**Five-axis palletizing robot: product brief**

**Who it's for**
- Integrators who build palletizing cells for feed, food and cement plants and order from our catalogue.
- Their customers want one robot to serve several pallets and conveyors.

**Goals**
- Lift 115 kg, gripper included. Its centre of mass may lie 300 mm below the tool face and 200 mm off the tool's axis.
- Reach 2,400 mm from the robot's vertical axis, tool pointing down.
- Fill pallets standing 1,000 to 2,000 mm out, with the tool face 100 to 1,800 mm above the floor.
- Serve the full circle, with no dead sector.
- Tilt the load 10° either way over the pallet; turn it ±180°.
- Slew at 110°/s and turn the tool at 230°/s, at least.
- Repeat within ±0.5 mm.

**Constraints**
- 300 a year, working two shifts a day.
- Mass up to 1,100 kg.
- Dusty, damp halls: IP54.
- Our existing controller: 200 V servo outputs, 8 kVA supply.
- The arm stays where it is when power fails.
- Any motor can be changed in the cell.
- One 3/8 inch air line and 20 signal wires from the floor to the upper arm.

**Must fit**
- Cell floor plate, x forward from the robot's axis: M20 at (-250, ±210), (-210, ±210), (210, ±210), (250, ±160); 20 mm dowels at (230, -185), (-230, 185).
- Our grippers: 63 mm spigot, six M10 on a 125 mm circle, two 10 mm dowels on that circle.

**Cost**
- Build cost up to €24,000 without controller.

**Shop and suppliers**
- A general machine works: machining, grinding, gear cutting, sheet metal, welding, painting and assembly. Foundries, forges, moulders, heat treaters, electronics firms and drive makers supply it.

# The design

**Carrying 115 kg at arm's length**

The worst case is the arm stretched level. I start with the geometry. The shoulder sits 325 mm ahead of the vertical axis and 650 mm up, the lower arm is 1,150 mm long, and the wrist lies 300 mm above and 1,225 mm ahead of the elbow, 1,261 mm in a straight line. With the shoulder 76° forward, the wrist reaches 325 + 1,116 + 1,261 = 2,702 mm. The pallet zone asks for -31° to 53° at the shoulder and -72° to 24° at the elbow. I allow -60° to 76° and -86° to 101°.

A palletizer can keep its tool level with parallelogram rods and save a motor. But rods hold the tool plumb, and the brief wants 10° of tilt. So pitch gets its own drive.

At full stretch the load alone puts 115 × 9.81 × 2.377 = 2,700 N m on the shoulder; with the arm's own weight I estimate 7,400, or 7,600 with the load's centre 200 mm farther out. A spring balancer would take part of that, at the price of a spring unit, two more pivots and their service. A 35 N m motor through 261:1 at 85% gives 7,700 N m continuously, so the cost target decides: no balancer. The price is a thin margin, and a reducer that holds 12,250 N m but whose life is rated at a mean of 4,900. It may suit a cycle that comes back in, not one that works at full stretch all day.

The elbow carries about 2,600 N m by estimate. A 28.6 N m motor through 171:1 could give 4,150; the reducer's rating limits it to 3,700.

The lower arm is a hollow beam with 13 mm walls. Its flattest plain section is about 273 × 126 mm, with a modulus near 645,000 mm³. Even the shoulder's whole 12,250 N m peak would give only about 20 MPa there; notched ductile iron endures over 100. Stiffness and castability govern, not strength. The forearm is an aluminium tube, 142 mm outside and 120 inside. Where the tube begins, the load and wrist, some 155 kg at 0.70 m, make 1,070 N m, or 8 MPa, where cast A356 endures about 50.

**All the way round, with cables inside**

A motor on the vertical axis is the simplest slewing drive, but it sits where the cables want to go. I use a hollow reducer with a fixed steel tube of 86 mm bore through it, and stand the motor on the turret, 160 mm from the axis. Gears of 24 and 104 teeth and the 35.6:1 reducer make 154:1, so 125°/s needs 3,200 rpm of the motor's 4,000. The reducer allows 3,100 N m continuously and 7,800 at peak. Against roughly 1,800 kg m² at full stretch, by estimate, the peak reaches 110°/s in about half a second.

A fixed end stop would spoil the full circle: with a 40 mm lug at 267 mm radius and a stop as wide, 17° is lost. So the stop is a dog that the lug pushes aside, 26° either way, until it backs onto a block on the base. The turret works over ±180° and is caught at 183°. A full-torque hit will dent the dog's flank. It is a plate on one screw, and easily changed. But at 125°/s the arm brings 1,800 × 2.18² / 2 = 4,300 J, which nothing cushions: the stop still needs a buffer, sized for that.

From the tube the bundle climbs the arm's outside in a 50 mm sleeve, whose wear can be seen without opening a casting. At the elbow the sleeve has little slack to spare, about 9 mm by estimate, so its clamping must be tested through the whole range.

**A wrist without motors**

Two wrist motors at 8.5 kg each would sit most simply at the wrist. At full stretch that adds about 190 N m to the shoulder, more than its margin. I put them above the elbow and run two shafts through the forearm. These turn at up to 3,600 rpm over 711 mm. Taken as pinned at its ends, a solid 20 mm bar would whirl at about 4,800 rpm; a tube of 3 mm wall does so at 5,900.

Mitre gears turn the corner at the wrist. One shaft drives the pitch reducer, 121:1, in the fork's large cheek. The other goes through three spur gears in the small cheek and a second mitre pair to the flange reducer, 81:1. With the load's centre 200 mm off axis, 300 mm below the tool face and tilted 10°, pitch needs 115 × 9.81 × 0.288 = 325 N m and has 600. The flange needs 39 N m against that weight and has 245, which leaves plenty to turn the load. Pitching also turns the flange's train, so the controller must compensate. Its five meshes may add up to 0.08 rad of play, about 0.001 rad after the reducer: 0.2 mm at 200 mm radius.

**Castings, bar and plate**

At 300 a year, patterns for nine sand castings pay back, while dies for pieces this large would not. Welding the hollow, curved arm from plate would mean many seams and stress relief each time. The base is grey iron, since mass does no harm there. Turret, lower arm, elbow housing and fork are ductile iron; forearm, wrist body, small cheek and its cover are A356 aluminium, because they ride far out. The castings get 1.5° of draft and 3 mm of stock on machined faces. The lower arm's two reducer seats are milled in one set-up, which keeps the axes parallel.

The short shafts are turned from C45 and ground on their seats. Spur gears are hobbed from 16MnCr5 and case-hardened. One 35-tooth gear serves all four places at the elbow, because its teeth sit off centre and it can be turned round. Flat covers and brackets are laser-cut S235. Motors, reducers, mitre gears, bearings and seals are bought. The swivel and elbow share a motor type, and so do the two wrist axes.

**Building and servicing**

The swivel reducer goes on the base, then the turret, the shoulder drive, the lower arm, and the elbow housing with its reducer. The wrist motors, long shafts and forearm follow, then the wrist body with its stubs already in it, and after that the fork; keyed couplings let the long shafts slide onto the stubs. Grease ports open from outside. All five motors come off outwards, the three main ones with their input gear or pinion, and the wrist's two once the harness bar behind them is off. Their brakes go with them, so the arm must be propped first. A loose prop can slip and let the arm fall on the fitter, so before release the robot still needs bolted struts that lock the shoulder, elbow and pitch joints in one service pose. An arm that fails elsewhere is brought there on a hoist. Still to be worked out are the pose, the struts' sections for the arm's weight with the gripper left on, and their bolting points on the castings either side of each joint, clear of the harness and of every motor's way out. The model doesn't have the struts yet.

**Against the brief**

- 115 kg with offset: met by four drives, not shown for the shoulder, which at full stretch has only about 1% to spare on an estimate. Its moment must be worked out from the parts' masses, and the arm lightened or balanced if it tops 7,700 N m. The reducers' tilting-moment ratings, and the radial load of the long swivel pinion on its motor, are still to be worked out and confirmed by test.
- Reach: met, 2,702 mm for 2,400. Pallet zone: met throughout, by the joint angles.
- Full circle: met, ±180°. Tilt: met, 15° throughout the pallet zone; outside it, backward tilt shrinks with the forearm more than 25° up. Tool turn: met, ±210°.
- Speeds: met, 125 and 265°/s for 110 and 230, at 3,200 and 3,600 motor rpm.
- Repeatability: to be tested.
- Two shifts: to be tested, once the shoulder's mean moment over the pallet cycle is set against 4,900 N m. Besides the shoulder reducer, the 50 mm input seals are a worry: at 3,830 rpm the shoulder's rubs at 10 m/s, so both are FKM.
- Mass: met, 950 kg of 1,100.
- IP54: not met yet. Beside the 140 mm wide cable tray the base is open below, right through to the battery board, and needs a full cover with a gasket. Elsewhere lip seals, O-rings and gaskets are in place, to be tested.
- 200 V: met. 8 kVA: to be tested, since the motors' ratings add up to 17 kW and only the cycle's average can fit; that must be worked out first, and the amplifiers limited to suit.
- Power failure: met. The shoulder brake holds 72 × 261 = 18,800 N m, the elbow's 7,350 and the pitch's 2,300, against 7,600, 2,600 and 325.
- Motor change in the cell: not met until the arm has its struts, though all five motors come off outwards; the time is to be tested.
- Air and signals: met, a 12 mm hose with 3/8 inch ports and a 24-pole connector.
- Floor plate and grippers: met. I estimate a 9 kN m overturning moment, up to 8 kN a bolt with the arm aslant, or 13 at the shoulder's peak, which is little for M20 of class 12.9, proof load 238 kN.
- Cost: not costed; the parts must be priced against €24,000 before release. Leaving out the balancer, sharing motors and gears, and sand casting all serve it.

design.py (build123d, millimetres) builds the pieces and their assembly, and ends with product, the parts list, where each made piece names the folder of its shop programs. Its other words: bodies: what moves as one, the first standing still; joins: how the copies of a body hold; joints: a tree, each at 0 in the pose drawn; holds_by: the pair that keeps a setting, or hand, or load; couples: gears, screws, belts and cables; followers: pushed along until they touch; cables: drawn only; order: each copy with the way it comes from, and how far; show: about six seconds of the product at work; stands: false if it is held, hung or bolted down; mounted: what a wall, door or bench holds; pushed: stays until it is moved on; part_of: the larger machine; yearly: how many are made in a year; spec: the ratings, loads, sizes and flows of such a product; drives: what moves each axis; tools: tool points with their payload. Part 1 of 4:

FILE: design.py
import contextlib
import functools
import math
from typing import NamedTuple

from build123d import *

# Sizes are given as the robot sees them: x forward, y to its left, z up. STANCE turns the whole arm to face -y.

STANCE = Rot(0, 0, -90)
FRONT, BACK, LEFT, RIGHT, UP, DOWN = (1, 0, 0), (-1, 0, 0), (0, 1, 0), (0, -1, 0), (0, 0, 1), (0, 0, -1)
ON_FLOOR = (Align.CENTER, Align.CENTER, Align.MIN)
HANGING = (Align.CENTER, Align.CENTER, Align.MAX)

# ---- Axes
SHOULDER_X, SHOULDER_Z = 325, 650
ARM_LENGTH = 1150
ELBOW_RISE, FOREARM_REACH = 300, 1225
FLANGE_DROP = 225
SHOULDER = Pos(SHOULDER_X, 0, SHOULDER_Z)
ELBOW = SHOULDER * Pos(0, 0, ARM_LENGTH)
WRIST = ELBOW * Pos(FOREARM_REACH, 0, ELBOW_RISE)
FLOOR = Location()

# ---- Shop sizes
STOCK, DRAFT, LEAD = 3, 1.5, 0.5  # machining stock and draft of castings; lead-in chamfer
PILOT_PLAY, WIDE_PLAY = 0.04, 0.13  # off the spigot: of a bought unit or a small piece, and of a large one in a milled seat
PRESS, JOURNAL = 0.02, 0.01  # off a bearing's seat, N7, and on its journal, k5
GASKET, SQUEEZED = 1.5, 1.2  # flat rubber, free and fitted
PITCH = {3: 0.5, 4: 0.7, 5: 0.8, 6: 1, 8: 1.25, 10: 1.5, 12: 1.75, 16: 2, 20: 2.5}
CLEARANCE = {3: 3.4, 4: 4.5, 5: 5.5, 6: 6.6, 8: 9, 10: 11, 12: 13.5, 16: 17.5, 20: 22}  # ISO 273
CAP_HEAD = {3: (5.5, 2.5), 4: (7, 3), 5: (8.5, 4), 6: (10, 5), 8: (13, 6), 10: (16, 8), 12: (18, 10), 16: (24, 14)}  # ISO 4762: head, key
COUNTERBORE = {4: 8, 5: 10, 6: 11, 8: 15, 10: 18, 12: 20, 16: 26, 20: 36}
LOCK_WASHER = {4: (4.3, 7, 0.8), 5: (5.3, 9, 1), 6: (6.4, 10, 1), 8: (8.4, 13, 1.2)}  # bore, outside, and thickness when pressed flat

# ---- Base
BASE_HALF, BASE_REAR, BASE_FRONT = 250, -450, 292
FOOT_RELIEF, FOOT_TOP, ANCHOR_SEAT = 8, 40, 38
DRUM_R, DRUM_TOP, BASE_WALL = 248, 193, 16
RING_R, RING_TOP = 234, 225
BOX_FRONT, BOX_TOP, NECK_HALF = -293, 248, 165
NOSE_X, NOSE_HALF = 265, 120
DECK_LOW, DECK_TOP = 162, 182
ANCHORS = [(x, s * y) for x, y in ((-250, 210), (-210, 210), (210, 210), (250, 160)) for s in (-1, 1)]
DOWELS = [(230, -185), (-230, 185)]
PANEL_T, PANEL_Z, PANEL_SIZE = 4, 126, (484, 228)
SWIVEL_SEAT_PLAY = 0.25  # on the bore, since the spigot is bought
DOG_X, DOG_T, DOG_SWING = -400, 20, 26
DOG_REACH, DOG_WIDE = 160, 40  # at either stop its end stands between the turret's lug and the base's block
DOG_Z = BOX_TOP + 18

# ---- Turret
TURRET_LOW, TURRET_FACE, TURRET_TOP, CROWN_TOP = 308, 322, 368, 384
PEDESTAL = 164
SWIVEL_BOLT_CIRCLE, SWIVEL_BOLTS, SWIVEL_BOLTS_UNDER_WING = 330, (-110, -90, -70, -50, -30, -10, 10, 142), (66, 90, 114)
TURRET_R, TURRET_SIDE, TURRET_END = 235, -240, 255
BOSS_X, BOSS_Z, BOSS_R, BOSS_Y = 400, 391, 78, (-92, 200)
FRONT_BUFFER, REAR_BUFFER = (412, 0, 464), (268, 10, 444)
FRONT_BUFFER_TILT = 30  # it faces the flank of the arm's lug
REAR_BUFFER_TILT = 15  # its thread is drilled from over the swivel motor's pedestal
HOUSING_R, HOUSING_Y, SHOULDER_MOTOR_Y = 182, 72, 215
SWIVEL_MODULE, SWIVEL_PINION_TEETH, CENTRE_GEAR_TEETH = 2.5, 24, 104
SWIVEL_MOTOR_ANGLE, SWIVEL_MOTOR_Z = 194, 467
SWIVEL_CENTRES = SWIVEL_MODULE * (SWIVEL_PINION_TEETH + CENTRE_GEAR_TEETH) / 2
SWIVEL_MOTOR_X = SWIVEL_CENTRES * math.cos(math.radians(SWIVEL_MOTOR_ANGLE))
SWIVEL_MOTOR_Y = SWIVEL_CENTRES * math.sin(math.radians(SWIVEL_MOTOR_ANGLE))
CENTRE_GEAR_Z, CENTRE_GEAR_T = 326, 24
TUBE_D, TUBE_BORE, TUBE_TOP = 100, 86, 404
# the buttress behind the shoulder: x, near y, far y, top z
BUTTRESS = [(-228, 160, 186, 420), (-170, 138, 222, 560), (-98, 122, 246, 655), (0, 118, 254, 722), (107, 112, 246, 771), (200, 104, 226, 790), (270, 100, 196, 790)]

# ---- Lower arm, from the shoulder axis
ARM_HUB_R, ARM_TOP_R, ARM_EDGE, ARM_WALL = 176, 173, 20, 13
ARM_FRONT = [(158, 135), (136, 272), (123, 410), (118, 615), (120, 880), (132, 990), (151, 1058)]  # x, z
ARM_REAR = [(-167, 1055), (-160, 990), (-153, 880), (-147, 615), (-149, 410), (-155, 272), (-166, 135)]
ARM_NEAR = [(-72, 170), (-77, 330), (-78, 560), (-82, 700), (-92, 820), (-106, 930), (-101, 1000), (-85, 1070)]  # y, z
ARM_FAR = [(88, 550), (73, 660), (44, 790), (26, 890), (35, 970)]
ARM_OUT, ARM_FACE, ARM_TOP_OUT, ARM_TOP_FACE = -72, 68, -82, 38
ARM_LUGS, LUG_R = (22, 185), 216
POST_Z, POST_PAD_Y, BUFFER_Z, CORE_HOLE_Z = 720, -100, 925, 405
PAD_X, BUFFER_X, CORE_PAD_Y = -10, 127, 93
CUP_D, CUP_DEEP = 326, 26  # milled, since the elbow reducer's case turns in it

# ---- Elbow housing, from the elbow axis
ELBOW_R, ELBOW_FACE, ELBOW_MOTOR_Y, NECK_Y, NECK_WALL = 170, 43, 129, 220, 11
PLATE_X, BLOCK_X, BLOCK_END, FOREARM_X = 159, 171, 232, 302
BLOCK_HALF, BLOCK_LOW, BLOCK_TOP, BARREL_R, RIB_TOP = 134, 176, 432, 135, 453
# the neck's outline (x, z) at its foot and its crown
NECK_FOOT = [(-10, -166), (74, -165), (156, -110), (212, -50), (260, 14), (289, 84), (300, 165), (298, 250), (270, 305), (205, 305), (165, 240), (130, 150), (80, 86)]
NECK_CROWN = [(60, -76), (100, -80), (148, -52), (188, -10), (228, 42), (256, 100), (268, 168), (268, 235), (250, 275), (205, 278), (172, 230), (142, 150), (90, 70)]
# at each y, how far the outline has gone from foot to crown: outside, and for the hollow
NECK_SKIN = [(ELBOW_FACE + 2, 0), (95, 0), (140, 0.06), (178, 0.28), (204, 0.62), (NECK_Y + STOCK, 1)]
NECK_ROOM = [(ELBOW_FACE + NECK_WALL + 2, 0), (95, 0.01), (140, 0.09), (175, 0.32), (NECK_Y - 17, 0.72)]
PORT_X, PORT_Z, HARNESS_IN = 212, 108, (176, 128)
# The upper stop: a horn on the hub meets a buffer on a block of the lower arm's inner side. STOP is the foot of the block's face, and looks at the horn.
STOP, STOP_ANGLE = Pos(-97, 0, -203) * Rot(0, -45, 0), 102
STOP_Y, STOP_TOP, STOP_SIZE = 62, 80, (40, 110)  # the buffer's middle, the top of block and horn, and the block's plan
STOP_BUFFER = STOP * Rot(-DRAFT, 0, 0) * Pos(0, STOP_Y, 0)
HORN = [(-14, 0), (80, 0), (60, 90), (-14, 18)]  # from the buffer's face: towards the axis, and away from the buffer

# ---- Forearm, from its rear face
FOREARM_LONG, FOREARM_FLANGE_T, FOREARM_WALL = 694, 18, 11
ROOT_D, ROOT_LONG, FOREARM_D, SLEEVE_D, SLEEVE_AT = 160, 200, 142, 190, 585
FOREARM_PILOT, ADAPTER_PILOT, ADAPTER_D = 206, 140, 156

# ---- Wrist, from its centre
WRIST_REAR, WRIST_FLANGE_D, WRIST_FLANGE_T = -190, 174, 18
WRIST_R, WRIST_Y, WRIST_NECK, WRIST_BORE = 72, (-61, 53), (106, 90), 64
RING_D, RING_Y = 220, (-128, -64)
FORK_FOOT, FORK_HALF, FORK_SKIRT_Y = -146, 76, -90
CHEEK_R, CHEEK_IN, CHEEK_FLOOR, CHEEK_OUT, CHEEK_COVER_T = 82, 62, 89, 111, 10
FLANGE_D, FLANGE_T = 160, 25

# ---- Wrist drive, all of it
SHAFT_Y, SHAFT_D, MITRE_BORE = 27, 20, 15
JOURNAL_D = SHAFT_D + JOURNAL
LONG_SHAFT_WALL = 3  # as a tube it whirls at 5900 rpm, and runs at 3600
SPUR_MODULE, REAR_TEETH, SIDE_TEETH, MITRE_TEETH = 2, 35, 26, 20
WRIST_MOTOR_Y, WRIST_MOTOR_DZ = SHAFT_Y + 42, 56
SIDE_CENTRES = SPUR_MODULE * SIDE_TEETH
MITRE_BACK, MITRE_NOSE = 30, 13  # from the apex
REAR_GEAR_X, REAR_GEAR_LONG, REAR_FACE, REAR_HUB = 176, 38, 12, 6
SIDE_GEAR_Y, SIDE_HUB, SIDE_FACE, HUB_D = 84, 7, 14, 32
REAR_WALL_X, REAR_BOSS_END, COUPLING_LONG, COUPLING_D = 209, 262, 56, 34

# ---- Harness
HARNESS_D, HARNESS_Y = 50, -252
GUIDE_Z, GUIDE_WIDE, GUIDE_LIP, SHEET = (245, 867), 108, 36, 3
BRACKET_T, BAR_T = 6, 8  # they bear a hand's 250 N at their ends
SADDLE_LIFT = 5  # a bar under each saddle holds the sleeve off the plates' cut edges
CAP_HIGH, CAP_CEILING = 44, 26


# ======================================================================== Features

def facing(point, way, turn=0):
    """A place at point whose z axis looks along way."""
    return Plane(point, (0, 1, 0) if way[0] else (1, 0, 0), way).location * Rot(0, 0, turn)


def ring(centre, diameter, angles):
    """Places on a bolt circle."""
    return [centre * Rot(0, 0, a) * Pos(diameter / 2, 0, 0) for a in angles]


def spaced(count, first=0):
    return [first + 360 / count * k for k in range(count)]


def grid(centre, points):
    return [centre * Pos(u, v, 0) for u, v in points]


def corners(u, v):
    return [(-u, -v), (u, -v), (u, v), (-u, v)]


def side(y):
    """The plane of a side outline (x, z); it looks to the robot's right."""
    return Plane.XZ.offset(-y)


class Seat(NamedTuple):
    """A milled round face or bore. at: the middle of its floor; boss: a spigot that stays; fit: the wall is finished to H7 or h7."""
    name: str
    at: Location
    d: float
    high: float
    fit: bool = False
    boss: float = 0


class Flat(NamedTuple):
    """A face that is milled right across."""
    name: str
    at: Location
    size: tuple
    high: float = STOCK + 1


class Groove(NamedTuple):
    """A circlip's groove in a bore, DIN 472. at: the middle of its lower flank."""
    name: str
    at: Location
    d: float
    wide: float
    bore: float


class Keyseat(NamedTuple):
    """DIN 6885 A. at: the middle of its floor."""
    name: str
    at: Location
    long: float
    wide: float
    high: float


class Holes(NamedTuple):
    """kind: drill, tap or ream. sink: a counterbore (diameter, height) that stands above each place; through: the hole ends in the open."""
    name: str
    places: list
    d: float
    deep: float
    kind: str = "drill"
    sink: tuple = ()
    through: bool = False
    pitch: float = 0

    def thread_pitch(self):
        return self.pitch or PITCH[self.d]

    def core(self):
        """Diameter and depth of the tap drill's hole."""
        return round(self.d - self.thread_pitch() + 0.01, 1), self.deep + 3 * self.thread_pitch()


class Screws(NamedTuple):
    """A set of socket cap screws. places: on the work; grip: what they pass of it before their thread begins; locked: each carries a lock washer."""
    name: str
    d: int
    long: int
    grip: float
    places: list
    locked: bool = False

    def washer(self):
        return LOCK_WASHER[self.d][2] if self.locked else 0

    def clear(self, frame, sink=0, skip=0, deep=0):
        places = [frame.inverse() * p * Pos(0, 0, -skip) for p in self.places]
        return Holes(self.name, places, CLEARANCE[self.d], deep or self.grip - skip, "drill", (COUNTERBORE[self.d], sink) if sink else (), True)

    def tapped(self, frame, through=0):
        places = [frame.inverse() * p * Pos(0, 0, -self.grip) for p in self.places]
        return Holes(self.name, places, self.d, through or math.ceil(self.long - self.washer() - self.grip + 2 * PITCH[self.d]), "tap", (), bool(through))


def cutters(f):
    """What a feature takes away."""
    if isinstance(f, Seat):
        r, b, lead = f.d / 2, f.boss / 2, LEAD * f.fit
        outer = [(r, f.high - lead), (r + lead, f.high)] if lead and not b else [(r, f.high)]
        inner = [(b - lead, f.high), (b, f.high - lead)] if lead and b else [(b, f.high)]
        return [turned([(b, 0), (r, 0), *outer, *inner]).moved(f.at)]
    if isinstance(f, Groove):
        return [turned([(0, 0), (f.d / 2, 0), (f.d / 2, f.wide), (0, f.wide)]).moved(f.at)]
    if isinstance(f, Holes):
        top = [(f.sink[0] / 2, 0), (f.sink[0] / 2, f.sink[1]), (0, f.sink[1])] if f.sink else [(0, 0)]
        core, drilled = f.core() if f.kind == "tap" and not f.through else (0, 0)
        end = [(0, -drilled), (core / 2, -drilled), (core / 2, -f.deep)] if core else [(0, -f.deep)]
        hole = turned([*end, (f.d / 2, -f.deep), (f.d / 2, 0), *top])
        return [hole.moved(at) for at in f.places]
    with BuildPart() as pocket:
        with BuildSketch(Plane(f.at)):
            Rectangle(*f.size) if isinstance(f, Flat) else SlotOverall(f.long, f.wide)
        extrude(amount=f.high + isinstance(f, Keyseat))
    return [pocket.part]


def machine(features):
    """Cuts seats, faces and grooves, then holes, from the part that is being built."""
    for drilled in (False, True):
        tools = [tool for f in features if isinstance(f, Holes) == drilled for tool in cutters(f)]
        if tools:
            add(tools, mode=Mode.SUBTRACT)


def turned(profile):
    """The body that a closed profile (radius, z) sweeps about z."""
    with BuildPart() as body:
        with BuildSketch(Plane.XZ):
            with BuildLine():
                Polyline(*profile, close=True)
            make_face()
        revolve(axis=Axis.Z)
    return body.part


def slot(long, wide):
    with BuildSketch() as outline:
        SlotOverall(long, wide)
    return outline.sketch


def stepped(steps, lead=LEAD, inside=False):
    """Points (radius, z) along steps (diameter, from, to, and a larger chamfer at the end), with a lead-in on each edge that stands out."""
    points, way = [], -1 if inside else 1
    for k, (d, z0, z1, *bevel) in enumerate(steps):
        end = bevel[0] if bevel else lead
        before, after = (steps[i][0] if 0 <= i < len(steps) else d - 99 * way for i in (k - 1, k + 1))
        r = d / 2
        points += [(r - lead * way, z0), (r, z0 + lead)] if d and (d - before) * way > 3 * lead > 0 else [(r, z0)]
        points += [(r, z1 - end), (r - end * way, z1)] if d and (d - after) * way > 3 * lead > 0 else [(r, z1)]
    return points


class Round(NamedTuple):
    """A turned piece: steps (diameter, from, to) along z, outside and inside; grooves (diameter, from, to) for circlips."""
    outside: list
    inside: list = []
    grooves: list = []
    lead: float = LEAD

    def body(self):
        bore = stepped(self.inside, self.lead, True) if self.inside else [(0, self.outside[0][1]), (0, self.outside[-1][2])]
        with BuildPart() as piece:
            add(turned(stepped(self.outside, self.lead) + bore[::-1]))
            for d, z0, z1 in self.grooves:
                add(turned([(d / 2, z0), (d, z0), (d, z1), (d / 2, z1)]), mode=Mode.SUBTRACT)
        return piece.part


def rod(at, d, z0, z1, mode=Mode.ADD):
    """A cylinder along the z axis of at."""
    with Locations(at * Pos(0, 0, z0)):
        Cylinder(d / 2, z1 - z0, align=ON_FLOOR, mode=mode)


def block(x, y, z, mode=Mode.ADD):
    """A box between two values on each axis."""
    with Locations((sum(x) / 2, sum(y) / 2, sum(z) / 2)):
        Box(x[1] - x[0], y[1] - y[0], z[1] - z[0], mode=mode)


def between(x, y, radius=0, mode=Mode.ADD):
    """A rectangle of a sketch, between two values on each axis."""
    with Locations((sum(x) / 2, sum(y) / 2)):
        if radius:
            RectangleRounded(x[1] - x[0], y[1] - y[0], radius, mode=mode)
        else:
            Rectangle(x[1] - x[0], y[1] - y[0], mode=mode)


def lying(edges, axis, value):
    """The edges that lie in one plane across an axis."""
    return [e for e in edges if all(abs(tuple(e @ t)["XYZ".index(axis)] - value) < 0.01 for t in (0, 0.3, 0.5, 1))]


def polar(r, angle, centre=(0, 0)):
    return centre[0] + r * math.cos(math.radians(angle)), centre[1] + r * math.sin(math.radians(angle))


ALONG_X, ALONG_Y = facing((0, 0, 0), FRONT), facing((0, 0, 0), LEFT)


# ======================================================================== Bought parts

@functools.cache
def make_screw(d, long):
    head, key = CAP_HEAD[d]
    with BuildPart() as screw:
        add(turned([(0, -long), (d / 2 - 0.4, -long), (d / 2, 0.4 - long), (d / 2, 0), (head / 2, 0), (head / 2, 0.9 * d), (head / 2 - 0.1 * d, d), (0, d)]))
        with BuildSketch(Plane.XY.offset(d)):
            RegularPolygon(key / 2, 6, major_radius=False)
        extrude(amount=-0.55 * d, mode=Mode.SUBTRACT)
    return screw.part


def make_anchor_bolt():
    with BuildPart() as bolt:  # M20, drawn down to the floor
        Cylinder(10, ANCHOR_SEAT, align=HANGING)
        with BuildSketch():
            RegularPolygon(15, 6, major_radius=False)
        extrude(amount=12.5)
    return bolt.part


def make_sleeve(bore, d, long):
    """Washers, spacers, spring pins and dowels."""
    return Round([(d, 0, long)], [(bore, 0, long)] if bore else [], lead=min(0.3, long / 10)).body()


LIMITER_D, LIMITER_LONG, LIMITER_HEAD = 6, 8, 1  # a headed sleeve that takes a screw's load through plastic


def make_limiter():
    long = LIMITER_LONG + LIMITER_HEAD
    return Round([(LIMITER_D, 0, LIMITER_LONG), (7.6, LIMITER_LONG, long)], [(CLEARANCE[4], 0, long)], lead=0.1).body()


PIN_HEAD, PIN_SUNK = 12, 0.2  # a pin stands out by its head, less this


def make_diamond_pin(d):
    """Its round shank, m6 and d long, is pressed in; its head, g6, bears on two lands at +y and -y, and is free along x."""
    with BuildPart() as pin:
        add(Round([(d + 0.015, 0, d), (d - 0.015, d, d + PIN_HEAD)], lead=0.3).body())
        with BuildSketch(Plane.XY.offset(d)):
            Circle(d)
            Polygon((0.4 * d, 0), (0, 0.7 * d), (-0.4 * d, 0), (0, -0.7 * d), align=None, mode=Mode.SUBTRACT)
        extrude(amount=PIN_HEAD, mode=Mode.SUBTRACT)
    return pin.part


class Bearing(NamedTuple):
    size: str
    bore: int
    d: int
    wide: int

    def land(self):
        return 0.32 * (self.d - self.bore)


B6004, B6204, B6804, B6201, B6812 = Bearing("6004", 20, 42, 12), Bearing("6204", 20, 47, 14), Bearing("6804", 20, 32, 7), Bearing("6201", 12, 32, 10), Bearing("6812", 60, 78, 10)


def make_inner_ring(b):
    d = b.bore + b.land()
    return Round([(d, 0, b.wide)], [(b.bore, 0, b.wide)], [(d - 1.4, 0.35 * b.wide, 0.65 * b.wide)], 0.3).body()


def make_outer_ring(b):
    """With its balls and its two seals, which stand back from the faces."""
    seal, z0, z1 = b.bore + b.land() + 0.1, 0.35 * b.wide + 0.03, 0.65 * b.wide - 0.03
    inside = [(b.d - b.land(), 0, 0.6), (seal, 0.6, z0), (seal - 1.4, z0, z1), (seal, z1, b.wide - 0.6), (b.d - b.land(), b.wide - 0.6, b.wide)]
    return turned(stepped([(b.d, 0, b.wide)], 0.3) + stepped(inside, 0, True)[::-1])


CIRCLIP = {12: (11.5, 1, 1.1, 3.3), 15: (14.3, 1, 1.1, 3.6), 20: (19, 1.2, 1.3, 4)}  # DIN 471: groove, thickness, groove's width, lug
BORE_CLIP = (44.5, 1.75, 1.85, 5.4)  # DIN 472 for a bore of 42


def make_circlip(shaft):
    groove, t, _, lug = CIRCLIP[shaft]
    with BuildPart() as clip:
        with BuildSketch():
            Circle(groove / 2 + lug)
            Rectangle(2 * lug + 3, groove + 9, align=(Align.CENTER, Align.MAX), mode=Mode.INTERSECT)
            with Locations((0, 0.4)):
                Circle(groove / 2 + lug / 2)
            Circle(groove / 2, mode=Mode.SUBTRACT)
            Rectangle(2.5, groove + 9, align=(Align.CENTER, Align.MAX), mode=Mode.SUBTRACT)
        extrude(amount=t)
    return clip.part


def make_bore_circlip():
    groove, t, _, lug = BORE_CLIP
    with BuildPart() as clip:
        with BuildSketch():
            Circle(groove / 2)
            with Locations((0, -0.7)):
                Circle(groove / 2 - 3.4, mode=Mode.SUBTRACT)
            with BuildSketch(mode=Mode.ADD):
                Circle(groove / 2)
                Circle(groove / 2 - lug, mode=Mode.SUBTRACT)
                Rectangle(17, groove, align=(Align.CENTER, Align.MAX), mode=Mode.INTERSECT)
            Rectangle(7, groove, align=(Align.CENTER, Align.MAX), mode=Mode.SUBTRACT)
        extrude(amount=t)
    return clip.part


KEYS = {15: (5, 5, 3, 2.3), 20: (6, 6, 3.5, 2.8), 35: (10, 8, 5, 3.3)}  # DIN 6885 by shaft: width, height, depth in the shaft and in the hub


def key_place(shaft, z):
    """The floor of a keyseat on the +x side of a shaft along z."""
    return Plane((shaft / 2 - KEYS[shaft][2], 0, z), UP, FRONT).location


def keyseat(shaft, z, long):
    return Keyseat(f"keyseat {KEYS[shaft][0]} x {long}", key_place(shaft, z), long, KEYS[shaft][0], KEYS[shaft][2])


def make_key(shaft, long):
    with BuildPart() as key:
        extrude(slot(long, KEYS[shaft][0]), KEYS[shaft][1])
    return key.part


def keyway(shaft, z0, z1):
    """Cuts a hub's keyway from the part that is being built."""
    block((0, shaft / 2 + KEYS[shaft][3]), (-KEYS[shaft][0] / 2, KEYS[shaft][0] / 2), (z0, z1), Mode.SUBTRACT)


def make_lip_seal(shaft, d, wide):
    r, h = shaft / 2, (d - shaft) / 2
    shell = [(0.93, 0), (1, 0.1), (1, 0.9), (0.93, 1), (0.76, 1), (0.72, 0.95), (0.72, 0.28)]
    lip = [(0.3, 0.28), (0.25, 0.42), (0.36, 0.6), (0.36, 0.88), (0.23, 0.95), (0, 0.72), (0.205, 0.28), (0.22, 0)]
    return turned([(r + a * h, b * wide) for a, b in shell] + [(r + a * wide, b * wide) for a, b in lip])


def make_o_ring(bore, cord):
    with BuildPart() as o_ring:
        Torus((bore + cord) / 2, cord / 2)
    return o_ring.part


def make_plug(d, collar, long):
    with BuildPart() as plug:  # DIN 908
        add(Round([(d, -long, 0), (collar, 0, 3)]).body())
        with BuildSketch(Plane.XY.offset(3)):
            RegularPolygon(d / 4, 6, major_radius=False)
        extrude(amount=-5, mode=Mode.SUBTRACT)
    return plug.part


def make_sunk_plug(d, long):
    with BuildPart() as plug:  # DIN 906; its taper is left out
        add(Round([(d, -long, 0)]).body())
        with BuildSketch():
            RegularPolygon(round(d / 2) / 2, 6, major_radius=False)
        extrude(amount=-long / 2, mode=Mode.SUBTRACT)
    return plug.part


def make_grommet(d, long, bores):
    """A slit rubber plug for a cored hole, from z = 0; bores: diameter and place of each lead."""
    with BuildPart() as grommet:
        add(Round([(d + 0.6, 0, long)], lead=2).body())
        for bore, u, v in bores:
            rod(Pos(u, v, 0), bore, 0, long, Mode.SUBTRACT)
    return grommet.part


def make_edge_grommet(d, t):
    return Round([(d + 8, -2, 0), (d, 0, t), (d + 8, t, t + 2)], [(d - 8, -2, t + 2)]).body()


TERMINAL_T, TERMINAL_LONG, TERMINAL_D = 1, 25, 6.6
TERMINAL_MOUTH = facing((TERMINAL_LONG, 0, TERMINAL_D / 2), FRONT)


def make_ring_terminal():
    with BuildPart() as terminal:
        with BuildSketch():
            Circle(6)
            between((0, 14), (-3, 3))
            Circle(3.2, mode=Mode.SUBTRACT)
        extrude(amount=TERMINAL_T)
        rod(TERMINAL_MOUTH, TERMINAL_D, -14, 0)
    return terminal.part


BUFFER_D, BUFFER_H, BUFFER_STUD = 30, 20, 12


def make_buffer():
    return Round([(8, -BUFFER_STUD, 0), (BUFFER_D, 0, BUFFER_H, 5)]).body()


SADDLE_SPAN, SADDLE_T, SADDLE_SIZE = 74, 2, (92, 30)


def make_saddle():
    r = HARNESS_D / 2
    with BuildPart() as saddle:  # the sleeve runs along y, on z = 0
        with BuildSketch(Plane.XZ):
            for grow, mode in ((SADDLE_T, Mode.ADD), (0, Mode.SUBTRACT)):
                with Locations((0, r)):
                    Circle(r + grow, mode=mode)
                between((-r - grow, r + grow), (-5, r), mode=mode)
                if grow:
                    between((-SADDLE_SIZE[0] / 2, SADDLE_SIZE[0] / 2), (0, SADDLE_T))
            between((-60, 60), (-10, 0), mode=Mode.SUBTRACT)
        extrude(amount=SADDLE_SIZE[1] / 2, both=True)
        with GridLocations(SADDLE_SPAN, 0, 2, 1):
            Hole(CLEARANCE[6] / 2)
    return saddle.part


def make_saddle_bar():
    with BuildPart() as bar:
        Box(*SADDLE_SIZE, SADDLE_LIFT, align=ON_FLOOR)
        fillet(bar.edges().filter_by(Axis.X).group_by(Axis.Z)[-1], 3)
        with GridLocations(SADDLE_SPAN, 0, 2, 1):
            Hole(CLEARANCE[6] / 2)
    return bar.part


def make_mitre_gear():
    """Module 2, 20 teeth, bore 15 with keyway. Its back lies on z = 0, the apex at MITRE_BACK."""
    pitch = SPUR_MODULE * MITRE_TEETH / 2
    cone, pressure = pitch * math.sqrt(2), math.radians(20)
    flank = []
    for h in (-2.5, -1.2, 0, 1.2, 2.3):  # height over the pitch cone, on the back cone
        half = (math.pi * SPUR_MODULE / 2 - 0.25) / 2 / cone + involute(pressure) - involute(math.acos(min(cone * math.cos(pressure) / (cone + h), 1)))
        flank.append((math.tan(math.pi / 4 + math.atan(h / cone)), math.degrees(half) * math.sqrt(2)))
    with BuildPart() as gear:
        for z in (-1, 18):
            with BuildSketch(Plane.XY.offset(z)):
                Polygon(*[polar(slope * (MITRE_BACK - z), a + way * half) for a in spaced(MITRE_TEETH) for way in (-1, 1) for slope, half in flank[::-way]], align=None)
        loft(ruled=True)
        add(turned([(MITRE_BORE / 2, 0), (13.5, 0), (13.5, 6), (16, 6), (20.5, 10.5), (20.5, 12.2), (15, MITRE_BACK - MITRE_NOSE), (MITRE_BORE / 2, MITRE_BACK - MITRE_NOSE)]), mode=Mode.INTERSECT)
        keyway(MITRE_BORE, -1, 20)
    return gear.part


def involute(angle):
    return math.tan(angle) - angle


class Motor(NamedTuple):
    """An AC servo. The flange's face lies on z = 0, the shaft points to +z, the sockets to +x."""
    name: str
    bought: str
    square: int
    across: int
    flange: int
    long: int
    cap: tuple
    pilot: tuple
    circle: int
    screw: int
    shaft: tuple  # diameter, shoulder, end
    kilos: tuple  # frame, stator, rotor, brake, encoder, bearing

    def rooms(self):
        """Diameter, from and to of the stator, the brake and the encoder."""
        return (self.across - 16, -0.66 * self.long, -self.flange - 10), (self.across - 36, 10 - self.long, -0.76 * self.long), (self.cap[0] - 14, 4 - self.long - self.cap[1], -self.long - 2)

    def bearings(self):
        return -self.flange - 4, -0.75 * self.long

    def sockets(self):
        """Where the power and the encoder leads are plugged on."""
        return [Plane((self.across / 2 + 34, 0, z * self.long), UP, FRONT).location for z in (-0.55, -0.85)]


LARGE = Motor("Large motor", "AC servo motor 200 V 4.5 kW, 180 frame, 28.6 N m, 4000 rpm at most, with shaft seal, 24 V brake of 43 N m and absolute encoder", 180, 176, 18, 190, (100, 25), (114.3, 3), 200, 12, (35, 4, 79), (6, 8.4, 6, 2.8, 0.3, 0.25))
HEAVY = LARGE._replace(name="Heavy motor", bought="AC servo motor 200 V 5.5 kW, 180 frame, 35 N m, 4000 rpm at most, with shaft seal, 24 V brake of 72 N m and absolute encoder",
                       long=197, cap=(100, 18), kilos=(6.3, 10, 7, 3.6, 0.3, 0.25))
SMALL = Motor("Small motor", "AC servo motor 200 V 1.3 kW, 130 frame, 8.3 N m, 4000 rpm at most, with shaft seal, 24 V brake of 19 N m and absolute encoder", 130, 120, 12, 149, (80, 33), (110, 6), 145, 8, (SHAFT_D, 17, 58), (3, 2.5, 1.8, 0.8, 0.2, 0.08))


def make_motor_frame(m):
    with BuildPart() as frame:
        with BuildSketch():
            Rectangle(m.square, m.square)
            Circle(m.circle / 2 + m.screw + 2, mode=Mode.INTERSECT)
            with PolarLocations(m.circle / 2, 4, 45):
                Circle(CLEARANCE[m.screw] / 2, mode=Mode.SUBTRACT)
        extrude(amount=-m.flange)
        with BuildSketch(Plane.XY.offset(-m.flange)):
            RegularPolygon(m.across / 2, 8, major_radius=False, rotation=22.5)
        extrude(amount=m.flange - m.long)
        chamfer(frame.edges().group_by(Axis.Z)[0], 4)
        rod(FLOOR, m.pilot[0] - PILOT_PLAY, 0, m.pilot[1])
        rod(FLOOR, m.cap[0], -m.long - m.cap[1], -m.long)
        chamfer(frame.edges().group_by(Axis.Z)[0], 3)
        block((m.across / 2 - 2, m.across / 2 + 12), (-22, 22), (-0.96 * m.long, -0.42 * m.long))
        for at, d in zip(m.sockets(), (34, 24)):
            rod(at, d, -23, 0)
        for d, z0, z1 in m.rooms():
            rod(FLOOR, d, z0, z1, Mode.SUBTRACT)
        for z in m.bearings():
            rod(FLOOR, 2 * m.shaft[0] + 2, z, z + 12, Mode.SUBTRACT)
        rod(FLOOR, m.shaft[0] + 6, m.rooms()[2][1] + 2, 10, Mode.SUBTRACT)
    return frame.part


def make_motor_stator(m):
    d, z0, z1 = m.rooms()[0]
    return Round([(d - 14, z0 + 3, z0 + 14), (d, z0 + 14, z1 - 14), (d - 14, z1 - 14, z1 - 3)], [(0.6 * d + 1.5, z0 + 3, z1 - 3)], lead=2).body()


def make_motor_brake(m):
    d, z0, z1 = m.rooms()[1]
    with BuildPart() as brake:  # coil body and armature, with the slot for the friction disc
        rod(FLOOR, d, z0, z1 - 1)
        rod(FLOOR, m.shaft[0] + 12, z0, z1, Mode.SUBTRACT)
        rod(FLOOR, d - 16, z1 - 10.3, z1 - 4.7, Mode.SUBTRACT)
    return brake.part


def make_motor_encoder(m):
    d, z0, z1 = m.rooms()[2]
    return Round([(d - 6, z0 + 3, z1)], [(12.4, z0 + 3, z1)]).body()


def make_motor_bearing(m):
    return make_sleeve(m.shaft[0] + 5.06, 2 * m.shaft[0] + 2, 12)


def make_motor_rotor(m):
    (d, z0, z1), (brake, _, disc), (_, tail, neck) = m.rooms()
    shaft, shoulder, end = m.shaft
    journal = shaft + 5
    with BuildPart() as rotor:
        add(Round([(12, tail + 5, neck + 1), (journal, neck + 1, disc - 10), (brake - 20, disc - 10, disc - 5), (journal, disc - 5, z0 + 14), (0.6 * d, z0 + 14, z1 - 14), (journal, z1 - 14, shoulder), (shaft, shoulder, end)]).body())
        add(make_key(shaft, (end - shoulder) * 2 // 3).moved(key_place(shaft, (shoulder + end) / 2)))
        if m is not SMALL:
            rod(FLOOR, 10, end - 25, end, Mode.SUBTRACT)
        else:
            z = shoulder + REAR_GEAR_LONG
            add(turned([(CIRCLIP[shaft][0] / 2, z), (shaft, z), (shaft, z + CIRCLIP[shaft][2]), (CIRCLIP[shaft][0] / 2, z + CIRCLIP[shaft][2])]), mode=Mode.SUBTRACT)
    return rotor.part


class Reducer(NamedTuple):
    """The planets lie at z = 0, the carrier runs to z = long."""
    name: str
    bought: str
    at: Location
    ratio: float
    long: int
    carrier: int
    ends: tuple  # the room for the discs, between the carrier's two flanges
    case: list
    crank: int
    planet: int
    shaft: list
    bore: int
    seal: tuple  # the O-ring's spigot, place and cord
    kilos: int
    carrier_seal: tuple = ()  # the other O-ring's bore, place and cord: round the carrier, or in its end face
    journal: tuple = ()  # the input's bearing: bore, outside, from, to; the others ride on their motor's shaft

    def teeth(self):
        return 0.11 * self.long

    def race(self):
        return 0.07 * self.carrier if self.carrier < 300 else 18

    def o_ring(self):
        return round(self.seal[0] - 1.6 * self.seal[2]), self.seal[2]


SWIVEL_UNIT = Reducer("Swivel reducer", "hollow cycloidal reducer size 320C, 35.6 to 1, 3136 N m", Pos(0, 0, RING_TOP - 30), 35.6, 127, 370, (42, 84), [(400, 5, 30), (466, 30, 55), (444, 55, 72), (424, 72, 110)], 127, 50,
                      [(153, 3, 17), (136, 17, 135)], 139, (400, 18, 5), 82, (365, 120, 3), (134, 160, 102, 115))
SHOULDER_UNIT = Reducer("Shoulder reducer", "cycloidal reducer size 500, 261 to 1, holds 12250 N m", SHOULDER * facing((0, ARM_FACE - 40, 0), LEFT), 261, 137, 250, (44, 92), [(280, 7, 40), (334, 40, 77), (280, 77, 122)], 68, 54,
                        [(27, 3, 100), (50, 100, 183)], 53, (280, 26, 3), 58, (150, 136.1, 3))
ELBOW_UNIT = Reducer("Elbow reducer", "cycloidal reducer size 380, 171 to 1, 3724 N m", ELBOW * facing((0, -35, 0), LEFT), 171, 120, 250, (42, 84), [(272, 13, 50), (320, 50, 78), (272, 78, 110)], 66, 50,
                     [(31, 3, 77), (50, 77, 160)], 53, (272, 92, 3), 44, (245, 4, 3))
PITCH_UNIT = Reducer("Pitch reducer", "cycloidal reducer size 60, 121 to 1, 600 N m", WRIST * facing((0, -124, 0), LEFT), 121, 66, 128, (23, 44), [(150, 8, 20), (186, 20, 38), (150, 38, 58)], 36, 25,
                     [(21, 2, 67), (MITRE_BORE, 67, 86.6)], 24, (150, 47, 2), 9, (72, 65.4, 2), (20, 32, 55, 62))
FLANGE_UNIT = Reducer("Flange reducer", "cycloidal reducer size 25, 81 to 1, 245 N m", WRIST * facing((0, 0, FORK_FOOT + 10), DOWN), 81, 68, 106, (20, 40), [(120, 2, 10), (140, 10, 62)], 30, 20,
                      [(MITRE_BORE, -21.6, -2), (19, -2, 44)], 22, (120, 6, 2), 5.5, (), (17, 26, 13, 18))


def make_reducer_case(r, holes):
    a, b = r.ends
    z0, z1 = r.case[0][1], r.case[-1][2]
    spigot, z, cord = r.seal
    with BuildPart() as case:
        add(Round([(d - PILOT_PLAY, *span) for d, *span in r.case], [(r.carrier + 1, z0, a), (r.carrier - r.race(), a, b), (r.carrier + 1, b, z1)]).body())
        if r is FLANGE_UNIT:
            with BuildSketch(Plane.XY.offset(10)):
                RectangleRounded(2 * FORK_HALF, 2 * FORK_HALF, 14)
                Circle(62, mode=Mode.SUBTRACT)
            extrude(amount=12)
        if r in (SHOULDER_UNIT, PITCH_UNIT):  # the case turns, and its lid shuts the planets in
            lid = r.carrier + 9
            add(turned([(9.5, -7), (lid / 2, -7), (lid / 2, z0 + 1), (r.carrier / 2 + 0.5, z0 + 1), (r.carrier / 2 + 0.5, -2), (17, -2), (17, 1), (9.5, 1)]).moved(Pos(0, 0, r.shaft[0][1] - 2)))
        half = cord / 2 + 0.6
        add(turned([(r.o_ring()[0] / 2, z - half), (spigot / 2, z - half), (spigot / 2, z + half), (r.o_ring()[0] / 2, z + half)]), mode=Mode.SUBTRACT)
        machine(holes)
    return case.part


def make_reducer_bearing(r):
    return make_sleeve(r.carrier - 2 * r.race() + 0.06, r.carrier + 1, 0.8 * r.race())


def make_reducer_journal(r):
    bore, d, z0, z1 = r.journal
    return make_sleeve(bore + 0.06, d, z1 - z0)


def posts(r, grow=0):
    """The three posts that join the carrier's flanges between the cranks."""
    with BuildSketch() as outline:
        for a in spaced(3, 60):
            SlotArc(Edge.make_circle(r.crank * 1.08 if r is not PITCH_UNIT else 46, start_angle=a - 15, end_angle=a + 15), 0.4 * r.planet + grow + 9 * (r is PITCH_UNIT))
    return outline.sketch


def make_reducer_carrier(r, holes):
    (a, b), d, race = r.ends, r.carrier - PILOT_PLAY, r.race()
    with BuildPart() as carrier:
        add(Round([(d, 0, a - 0.8 * race - 0.1), (r.carrier - 2 * race, a - 0.8 * race - 0.1, a - 0.1)]).body())
        add(Round([(r.carrier - 2 * race, b + 0.1, b + 0.8 * race + 0.1), (d, b + 0.8 * race + 0.1, r.long)]).body())
        extrude(posts(r).moved(Pos(0, 0, a - 1)), b - a + 2)
        rod(FLOOR, r.bore, 0, b + 6 if r is FLANGE_UNIT else r.long, Mode.SUBTRACT)
        with BuildSketch():
            Circle(r.crank - 0.6 * r.planet)
            with PolarLocations(r.crank, 3):
                Circle(r.planet + 1)
        extrude(amount=r.teeth() + 4, mode=Mode.SUBTRACT)
        if r.journal:
            rod(FLOOR, *r.journal[1:], Mode.SUBTRACT)
        with Locations(*ring(FLOOR, 2 * r.crank, spaced(3))):
            Cylinder(0.25 * r.planet, b + 8, align=ON_FLOOR, mode=Mode.SUBTRACT)
        if r.carrier_seal:
            bore, z, cord = r.carrier_seal
            (r0, r1), (z0, z1) = (bore / 2, r.carrier / 2), (z - 0.7 * cord, z + 0.7 * cord)
            if z1 > r.long:
                (r0, r1), z0 = (bore / 2 - 0.2 * cord, bore / 2 + 1.2 * cord), z - cord / 2
            add(turned([(r0, z0), (r1, z0), (r1, z1), (r0, z1)]), mode=Mode.SUBTRACT)
        machine(holes)
    return carrier.part


def make_reducer_gears(r):
    """Three cranks with their planets, and the two lobed discs; the teeth aren't drawn."""
    (a, b), throw = r.ends, r.carrier / 200
    with BuildPart() as gears:
        for k, way in enumerate((-1, 1)):
            with BuildSketch(Plane.XY.offset(a + 0.5 + k * (b - a) / 2)):
                with Locations((way * throw, 0)):
                    Circle((r.carrier - r.race()) / 2 - throw - 0.3)
                Circle(r.bore / 2, mode=Mode.SUBTRACT)
                add(posts(r, 2), mode=Mode.SUBTRACT)
            extrude(amount=(b - a) / 2 - 1)
        with Locations(*ring(FLOOR, 2 * r.crank, spaced(3))):
            add(Round([(2 * r.planet, 3, 3 + r.teeth()), (0.5 * r.planet, 3 + r.teeth(), b + 8)], lead=0).body())
    return gears.part


def make_reducer_input(r, holes=()):
    z0, z1 = r.shaft[0][1], r.shaft[-1][2]
    clip, _, wide, _ = CIRCLIP[MITRE_BORE]
    with BuildPart() as shaft:
        if r is SWIVEL_UNIT:
            add(Round([(d - PILOT_PLAY, *span) for d, *span in r.shaft], [(TUBE_D + 4, z0, z1)]).body())
        elif r in (SHOULDER_UNIT, ELBOW_UNIT):  # bored for the motor's shaft
            add(Round(r.shaft).body())
            rod(FLOOR, LARGE.shaft[0] + 0.03, z1 - 77, z1, Mode.SUBTRACT)
            rod(FLOOR, CLEARANCE[10], z0, z1, Mode.SUBTRACT)
            keyway(LARGE.shaft[0], z1 - 77, z1)
        else:  # with key and groove for a mitre gear
            groove = z1 - 1.5 - wide if r is PITCH_UNIT else z0 + 1.5
            add(Round(r.shaft, grooves=[(clip, groove, groove + wide)]).body())
            add(make_key(MITRE_BORE, 12).moved(key_place(MITRE_BORE, z1 - 11 if r is PITCH_UNIT else z0 + 11)))
        if r.journal:
            bore, d, z0, z1 = r.journal
            add(turned([(bore / 2, z0 - 0.03), (d / 2, z0 - 0.03), (d / 2, z1 + 0.03), (bore / 2, z1 + 0.03)]), mode=Mode.SUBTRACT)
        machine(holes)
    return shaft.part


FAN_SIZE, FAN_DEEP, FAN_HOLES = 150, 50, 65


def make_fan_frame():
    with BuildPart() as frame:  # the outlet lies on z = 0
        with BuildSketch(Plane.XY, Plane.XY.offset(FAN_DEEP - 5)):
            RectangleRounded(FAN_SIZE, FAN_SIZE, 8)
        extrude(amount=5)
        rod(FLOOR, FAN_SIZE - 1, 0, FAN_DEEP)
        rod(FLOOR, FAN_SIZE - 8, 0, FAN_DEEP, Mode.SUBTRACT)
        with BuildSketch(Plane.XY.offset(FAN_DEEP - 3)):  # the guard, which carries the motor
            for r in (60, 49, 38):
                Circle(r + 1.5)
                Circle(r - 1.5, mode=Mode.SUBTRACT)
            Circle(28)
            Rectangle(FAN_SIZE - 4, 5, rotation=45)
            Rectangle(FAN_SIZE - 4, 5, rotation=135)
        extrude(amount=3)
        rod(FLOOR, 12, 12, FAN_DEEP - 2)
        with Locations(*corners(FAN_HOLES, FAN_HOLES)):
            Hole(CLEARANCE[4] / 2)
            with Locations((0, 0, 5)):
                Cylinder(4.5, FAN_DEEP, align=ON_FLOOR, mode=Mode.SUBTRACT)
    return frame.part


def make_fan_rotor():
    with BuildPart() as rotor:
        with Locations(*[Rot(0, 0, a) * Pos(46, 0, 24) * Rot(38, 0, 0) for a in spaced(5)]):
            Box(56, 44, 2)
        rod(FLOOR, FAN_SIZE - 12, 0, FAN_DEEP, Mode.INTERSECT)
        rod(FLOOR, 56, 6, FAN_DEEP - 3.2)
        rod(FLOOR, 12.1, 11.8, FAN_DEEP, Mode.SUBTRACT)
    return rotor.part


class Socket(NamedTuple):
    """A flanged panel socket; its flange lies on z = 0."""
    flange: tuple
    body: tuple
    holes: tuple
    high: int


POWER_SOCKET, SIGNAL_SOCKET, USER_SOCKET = Socket((62, 112), (44, 84), (22, 49), 28), Socket((42, 78), (30, 52), (14, 33), 24), Socket((44, 44), (32, 32), (17.5, 17.5), 24)


def make_socket(s):
    with BuildPart() as socket:
        with BuildSketch():
            RectangleRounded(*s.flange, 4)
            with Locations(*corners(*s.holes)):
                Circle(CLEARANCE[4] / 2, mode=Mode.SUBTRACT)
        extrude(amount=4)
        with BuildSketch(Plane.XY.offset(-16)):
            Circle(s.body[0] / 2) if s is USER_SOCKET else RectangleRounded(*s.body, 5)
        extrude(amount=s.high + 16)
        if s is USER_SOCKET:  # its cap
            rod(FLOOR, s.body[0] + 4, 12, s.high + 2)
        else:
            with BuildSketch(Plane.XY.offset(s.high)):
                RectangleRounded(s.body[0] - 8, s.body[1] - 8, 2)
                between((6, 30), (s.body[1] / 2 - 12, 60), mode=Mode.SUBTRACT)  # the key
            extrude(amount=-14, mode=Mode.SUBTRACT)
    return socket.part


AIR_THREAD, AIR_PITCH, AIR_HOLE = 16.662, 1.337, 17  # G3/8, ISO 228
AIR_HOSE_END = 6


def make_air_port():
    with BuildPart() as port:  # a 3/8 inch mouth, a way of 9, and a push-in collet for a 12 mm hose
        with BuildSketch():
            RegularPolygon(12, 6, major_radius=False)
        extrude(amount=14)
        rod(FLOOR, AIR_THREAD, -14, 0)
        rod(FLOOR, 15, -20, -14)
        for d, z0, z1 in ((AIR_THREAD, 3, 14), (9, -20, 14), (12, -20, -AIR_HOSE_END)):
            rod(FLOOR, d, z0, z1, Mode.SUBTRACT)
    return port.part


def make_port_nut():
    with BuildPart() as nut:
        with BuildSketch():
            RegularPolygon(12, 6, major_radius=False)
            Circle(AIR_THREAD / 2, mode=Mode.SUBTRACT)
        extrude(amount=8)
    return nut.part


def make_battery_pack():
    with BuildPart() as pack:
        with BuildSketch():
            RectangleRounded(90, 40, 4)
        extrude(amount=4)
        with BuildSketch(Plane.YZ):
            with Locations((0, 11)):
                SlotOverall(36, 18)
        extrude(amount=30, both=True)
        with GridLocations(76, 0, 2, 1):
            Hole(CLEARANCE[4] / 2)
    return pack.part


# ======================================================================== Castings: the skin with its stock, and the room inside

@functools.cache
def base_skin():
    with BuildPart() as base:
        with BuildSketch(Plane.XY.offset(FOOT_RELIEF)) as plan:  # drum, nose and rear box
            Circle(DRUM_R)
            between((0, NOSE_X + 2), (-NOSE_HALF, NOSE_HALF))
            between((BOX_FRONT, 0), (-NECK_HALF, NECK_HALF))
            between((BASE_REAR - 10, BOX_FRONT), (-BASE_HALF, BASE_HALF))
            fillet([v for v in plan.vertices() if v.X > BASE_REAR], 22)
        extrude(amount=BOX_TOP - FOOT_RELIEF, taper=DRAFT)
        with BuildSketch(Plane.XY.offset(DRUM_TOP)):
            Circle(DRUM_R + 4)
            between((-150, 400), (-400, 400))
        extrude(amount=80, taper=-DRAFT, mode=Mode.SUBTRACT)
        block((BASE_REAR - 30, BASE_REAR - STOCK), (-300, 300), (0, 300), Mode.SUBTRACT)
        fillet([e for e in lying(base.edges(), "Z", BOX_TOP) if e.center().X < BOX_FRONT + 8 and abs(e.center().Y) > NECK_HALF - 8], 10)
        with BuildSketch(Plane.XY.offset(DRUM_TOP)):
            Circle(RING_R)
        extrude(amount=RING_TOP + STOCK - DRUM_TOP, taper=DRAFT)
        with BuildSketch(Plane.XY.offset(FOOT_RELIEF)) as slab:
            between((BOX_FRONT - 30, BASE_FRONT), (1 - BASE_HALF, BASE_HALF - 1), 40)
            Polygon((NOSE_X + 6, -95), (BASE_FRONT + 4, -160), (BASE_FRONT + 4, 160), (NOSE_X + 6, 95), align=None, mode=Mode.SUBTRACT)
        extrude(amount=FOOT_TOP - FOOT_RELIEF, taper=DRAFT)
        with BuildSketch(Plane.XY.offset(FOOT_RELIEF)):  # four feet
            add(slab.sketch)
            Rectangle(200, 600, mode=Mode.SUBTRACT)
            Rectangle(800, 186, mode=Mode.SUBTRACT)
        extrude(amount=-FOOT_RELIEF - STOCK, taper=3 * DRAFT)
        with BuildSketch(Plane.XY.offset(BOX_TOP)):  # the swing dog's pivot and its two stops
            with Locations((DOG_X, 0)):
                Circle(26)
        extrude(amount=DOG_Z + STOCK - BOX_TOP, taper=3 * DRAFT)
        with BuildSketch(Plane.XY.offset(BOX_TOP)):
            between((-350, -304), (66, 120), 8)
            between((-350, -304), (-120, -66), 8)
        extrude(amount=46, taper=DRAFT)
    return base.part


@functools.cache
def base_room():
    with BuildPart() as room:
        with BuildSketch(Plane.XY.offset(-40)):
            Circle(DRUM_R - BASE_WALL - 2)
            with PolarLocations(200, 8):  # ribs
                RectangleRounded(90, 16, 6, mode=Mode.SUBTRACT)
            Rectangle(2 * (DRUM_R - BASE_WALL - 25), 40)
        extrude(amount=DECK_LOW + 40)
        with BuildSketch(Plane.YZ.offset(BASE_REAR - 50)):  # the rear box, open behind
            between((-222, 222), (FOOT_RELIEF + 26, BOX_TOP - 26), 20)
        extrude(amount=BOX_FRONT - BASE_WALL - 4 - BASE_REAR + 50)
        with BuildSketch(Plane.YZ.offset(BOX_FRONT - 40)):  # the cables' way to the centre
            between((20 - NECK_HALF, NECK_HALF - 20), (FOOT_RELIEF + 27, DECK_LOW - 1), 20)
        extrude(amount=185)
        with BuildSketch(Plane.XY.offset(DECK_LOW - 12)):  # its ceiling rises behind the drum
            between((BOX_FRONT - 36, -200), (24 - NECK_HALF, NECK_HALF - 24), 12)
            Circle(DRUM_R + 22, mode=Mode.SUBTRACT)
        extrude(amount=BOX_TOP - 30 - DECK_LOW + 12)
        rod(FLOOR, TUBE_D - 2 * STOCK, DECK_LOW, DECK_TOP + 10)
    return room.part


@functools.cache
def base_bowl():
    """The room for the swivel reducer's spigot, which the pattern forms."""
    with BuildPart() as bowl:
        with BuildSketch(Plane.XY.offset(DECK_TOP + STOCK)):
            Circle(196)
        extrude(amount=60, taper=-DRAFT)
        fillet(bowl.edges().group_by(Axis.Z)[0], 6)
    return bowl.part


def buttress(inset=0):
    """The wing that leads the shoulder's load back into the turret's plate; with inset, its hollow, which is open to the middle."""
    with BuildPart() as wing:
        for x, near, far, top in BUTTRESS[1:-1] if inset else BUTTRESS:
            near, far, top, low = near - 4 * inset, far - inset, top - inset, TURRET_TOP + 2 if inset else TURRET_FACE + 14
            round_off = min(0.75 * (far - near), 95)
            with BuildSketch(Plane.YZ.offset(x)):
                with BuildLine():
                    Polyline((near + 6, top), (near, top - 6), (near, low), (far - 12, low))
                    Bezier((far - 12, low), (far + 4, low + 0.4 * (top - low)), (far + 6, top - 0.4 * round_off), (far - round_off + 7 - inset, top))
                    Line((far - round_off + 7 - inset, top), (near + 6, top))
                make_face()
        loft()
    return wing.part

@functools.cache
def turret_skin():
    shoulder = (SHOULDER_X, SHOULDER_Z)
    with BuildPart() as turret:
        with BuildSketch(Plane.XY.offset(TURRET_FACE)) as plan:
            Circle(TURRET_R)
            between((-TURRET_END, TURRET_END), (TURRET_SIDE, 100), 85)
            between((-TURRET_END + 5, BOSS_X - 30), (BOSS_Y[0] + 6, 226), 50)
        extrude(amount=TURRET_TOP - TURRET_FACE)
        fillet(turret.edges().group_by(Axis.Z)[-1], 12)
        rod(FLOOR, 428, TURRET_LOW, TURRET_FACE)
        add(turned([(0, TURRET_TOP), (152, TURRET_TOP), (138, CROWN_TOP), (0, CROWN_TOP)]))
        with BuildPart(mode=Mode.ADD) as boss:
            rod(facing((BOSS_X, 0, BOSS_Z), LEFT), 2 * BOSS_R, BOSS_Y[0] - STOCK, BOSS_Y[1])
            fillet(boss.edges().group_by(Axis.Y)[-1], 30)
        with BuildPart(mode=Mode.ADD) as ledge:  # under the arm's hub
            block((263, BOSS_X + 16), (-24, HOUSING_Y + 40), (TURRET_TOP - 20, BOSS_Z + BOSS_R - 4))
            fillet(ledge.edges(), 14)
        with BuildPart(mode=Mode.ADD) as pedestal:
            with BuildSketch(side(HOUSING_Y + 18)):
                Polygon((140, TURRET_TOP - 20), (BOSS_X + 40, TURRET_TOP - 20), (BOSS_X + 72, BOSS_Z + 10), (BOSS_X + 72, SHOULDER_Z - 30), (165, SHOULDER_Z - 30), align=None)
            extrude(amount=HOUSING_Y + 24 - BOSS_Y[1])
            fillet(pedestal.edges().group_by(Axis.Y)[-1], 28)
        with BuildPart(mode=Mode.ADD):  # the shoulder reducer's housing
            with BuildSketch(Plane((shoulder[0], 0, shoulder[1]), FRONT, UP)):
                with BuildLine():
                    Polyline((0, SHOULDER_MOTOR_Y + STOCK), (0, HOUSING_Y), (HOUSING_R - 3, HOUSING_Y), (HOUSING_R, HOUSING_Y + 6), (HOUSING_R, 165))
                    TangentArc((HOUSING_R, 165), (134, SHOULDER_MOTOR_Y + STOCK), tangent=(0, 1))
                    Line((134, SHOULDER_MOTOR_Y + STOCK), (0, SHOULDER_MOTOR_Y + STOCK))
                make_face()
            revolve(axis=Axis((shoulder[0], 0, shoulder[1]), LEFT))
        add(buttress())
        rod(SHOULDER_BUFFERS[0], BUFFER_D + 2, -14, 0)
        with BuildSketch(side(108)):  # the lifting pad
            between((108, 200), (740, 815), 8)
        extrude(amount=-40)
        with BuildSketch(Plane.XY.offset(TURRET_TOP - 14)):  # the swivel motor's pedestal
            with Locations((SWIVEL_MOTOR_X, SWIVEL_MOTOR_Y)):
                RectangleRounded(PEDESTAL, PEDESTAL, 12)
        extrude(amount=SWIVEL_MOTOR_Z + STOCK - TURRET_TOP + 14)
        with BuildSketch(Plane.XY.offset(DOG_Z - 2)):  # the lug that meets the swing dog
            between((242, 292), (-20, 20), 8)
        extrude(amount=TURRET_FACE + 4 - DOG_Z)
    return turret.part


SHOULDER_BUFFERS = [facing(FRONT_BUFFER, UP) * Rot(0, FRONT_BUFFER_TILT, 0), facing(REAR_BUFFER, BACK) * Rot(REAR_BUFFER_TILT, 0, 0)]


@functools.cache
def turret_room():
    shoulder, motor = facing((SHOULDER_X, 0, SHOULDER_Z), LEFT), Pos(SWIVEL_MOTOR_X, SWIVEL_MOTOR_Y, 0)
    with BuildPart() as room:
        add(turned([(0, 290), (182, 290), (182, TURRET_FACE - STOCK), (140, TURRET_FACE - STOCK), (138, 358), (54, 358), (54, 420), (0, 420)]))
        with BuildPart(mode=Mode.ADD):
            rod(motor, 78, 300, TURRET_FACE)
            rod(FLOOR, 362, 290, 400, Mode.INTERSECT)
        rod(motor, 78, TURRET_FACE - 1, TURRET_TOP + 10)
        rod(motor, 130, TURRET_TOP, SWIVEL_MOTOR_Z - 24)
        rod(motor, 107, TURRET_TOP, SWIVEL_MOTOR_Z + 20)
        add(turned([(0, 40), (171, 40), (171, 110), (146, 116), (146, 156), (122, 156), (122, 162), (29, 162), (29, 240), (0, 240)]).moved(shoulder))
        rod(facing((BOSS_X, 0, BOSS_Z), LEFT), 104, BOSS_Y[0] - 30, BOSS_Y[1] - 28)
        with BuildPart(mode=Mode.ADD):  # inside the pedestal, and in the wing's root beyond its rib
            add(buttress(15))
            block((148, 196), (126, 400), (TURRET_TOP + 6, 640), Mode.INTERSECT)
            with BuildSketch(side(HOUSING_Y + 34)):
                between((175, BOSS_X + 48), (TURRET_TOP + 2, 600), 20)
            extrude(amount=-74)
            rod(shoulder, 2 * HOUSING_R + 4, 0, 260, Mode.SUBTRACT)
        with BuildSketch(side(2)):
            between((284, BOSS_X - 4), (TURRET_TOP - 14, 432), 20)
        extrude(amount=-110)
        with BuildPart(mode=Mode.ADD):
            add(buttress(15))
            block((-400, 128), (104, 400), (0, 900), Mode.INTERSECT)
        for at in ring(FLOOR, SWIVEL_BOLT_CIRCLE, SWIVEL_BOLTS_UNDER_WING):  # ways for a driver
            rod(at, 46, TURRET_TOP + 4, 830)
        for at in SHOULDER_BUFFERS:
            rod(at, BUFFER_D + 4, 0, 14)
    return room.part


def arm_outline(y, inset):
    with BuildSketch(side(y)) as outline:
        with BuildLine():
            low, top, elbow = ARM_HUB_R - inset, ARM_TOP_R - inset, (0, ARM_LENGTH)
            foot = ThreePointArc(polar(low, 176), (0, -low), polar(low, 6))
            head = ThreePointArc(polar(top, -13, elbow), polar(top, 90, elbow), polar(top, 184, elbow))
            Spline(foot @ 1, *[(x - inset, z) for x, z in ARM_FRONT], head @ 0, tangents=(foot % 1, head % 0))
            Spline(head @ 1, *[(x + inset, z) for x, z in ARM_REAR], foot @ 0, tangents=(head % 1, foot % 0))
        make_face()
    return outline.sketch


def rim(edges, way):
    """The edges round one broad side of the lower arm."""
    return [e for e in edges if min((e @ 0).Y * way, (e @ 1).Y * way) > 15 and (abs((e @ 0.5).X) > 100 or not -100 < (e @ 0.5).Z < ARM_LENGTH + 100)]


def arm_body(inset):
    """The waisted, cranked beam: its side outline, drafted both ways from y = 0, within its front outline."""
    lean, top = 140 * math.tan(math.radians(DRAFT)), ARM_LENGTH + 200
    with BuildPart() as beam:
        loft([arm_outline(-140, inset + lean), arm_outline(0, inset), arm_outline(140, inset + lean)], ruled=True)
        with BuildSketch(Plane.YZ):
            with BuildLine():
                near = Spline((ARM_OUT + inset, 100), *[(y + inset, z) for y, z in ARM_NEAR], (ARM_TOP_OUT + inset, 1120), tangents=((0, 1), (0, 1)))
                far = Spline(*[(y - inset, z) for y, z in ARM_FAR], (ARM_TOP_FACE - inset, 1020), tangents=((0, 1), (0, 1)))
                Polyline(near @ 1, (ARM_TOP_OUT + inset, top), (ARM_TOP_FACE - inset, top), far @ 1)
                Polyline(near @ 0, (ARM_OUT + inset, -200), (ARM_FAR[0][0] - inset, -200), far @ 0)
            make_face()
        extrude(amount=200, both=True, mode=Mode.INTERSECT)
    return beam.part


@functools.cache
def arm_skin():
    with BuildPart() as arm:
        add(arm_body(0))
        fillet(rim(arm.edges(), -1), ARM_EDGE)
        fillet(rim(arm.edges(), 1), 8)
        add(turned([(0, ARM_FACE + STOCK), (HOUSING_R + 6, ARM_FACE + STOCK), (HOUSING_R + 46, 110), (0, 110)]).moved(ALONG_Y), mode=Mode.SUBTRACT)
        for angle, lead in zip(ARM_LUGS, (-1, 1)):  # stop lugs
            with BuildSketch(Plane.XZ) as lug:
                Polygon(*[polar(160, angle + 13 * lead), polar(LUG_R + 6, angle + lead), polar(160, angle - 22 * lead)][::-lead], align=None)
                fillet(lug.vertices().sort_by_distance((0, 0, 0))[-1], 12)
            extrude(lug.sketch, 35, both=True, taper=8)
        add(turned([(0, 70), (92, 70), (72, STOCK - POST_PAD_Y), (0, STOCK - POST_PAD_Y)]).moved(facing((PAD_X, 0, POST_Z), RIGHT)))
        add(turned([(0, 80), (86, 80), (83, CORE_PAD_Y + STOCK), (0, CORE_PAD_Y + STOCK)]).moved(facing((PAD_X, 0, CORE_HOLE_Z), LEFT)))
        add(turned([(0, -10), (21, -10), (17, 0), (0, 0)]).moved(facing((BUFFER_X, 0, BUFFER_Z), FRONT)))
        with BuildPart(mode=Mode.ADD) as stop:  # the block of the elbow's upper stop
            with BuildSketch(Plane(Pos(0, 0, ARM_LENGTH) * STOP * ALONG_Y)):
                RectangleRounded(*STOP_SIZE, 5, align=(Align.CENTER, Align.MIN))
            extrude(amount=STOP_TOP, taper=DRAFT)
            fillet(stop.edges().group_by(Axis.Y)[-1], 2)
    return arm.part
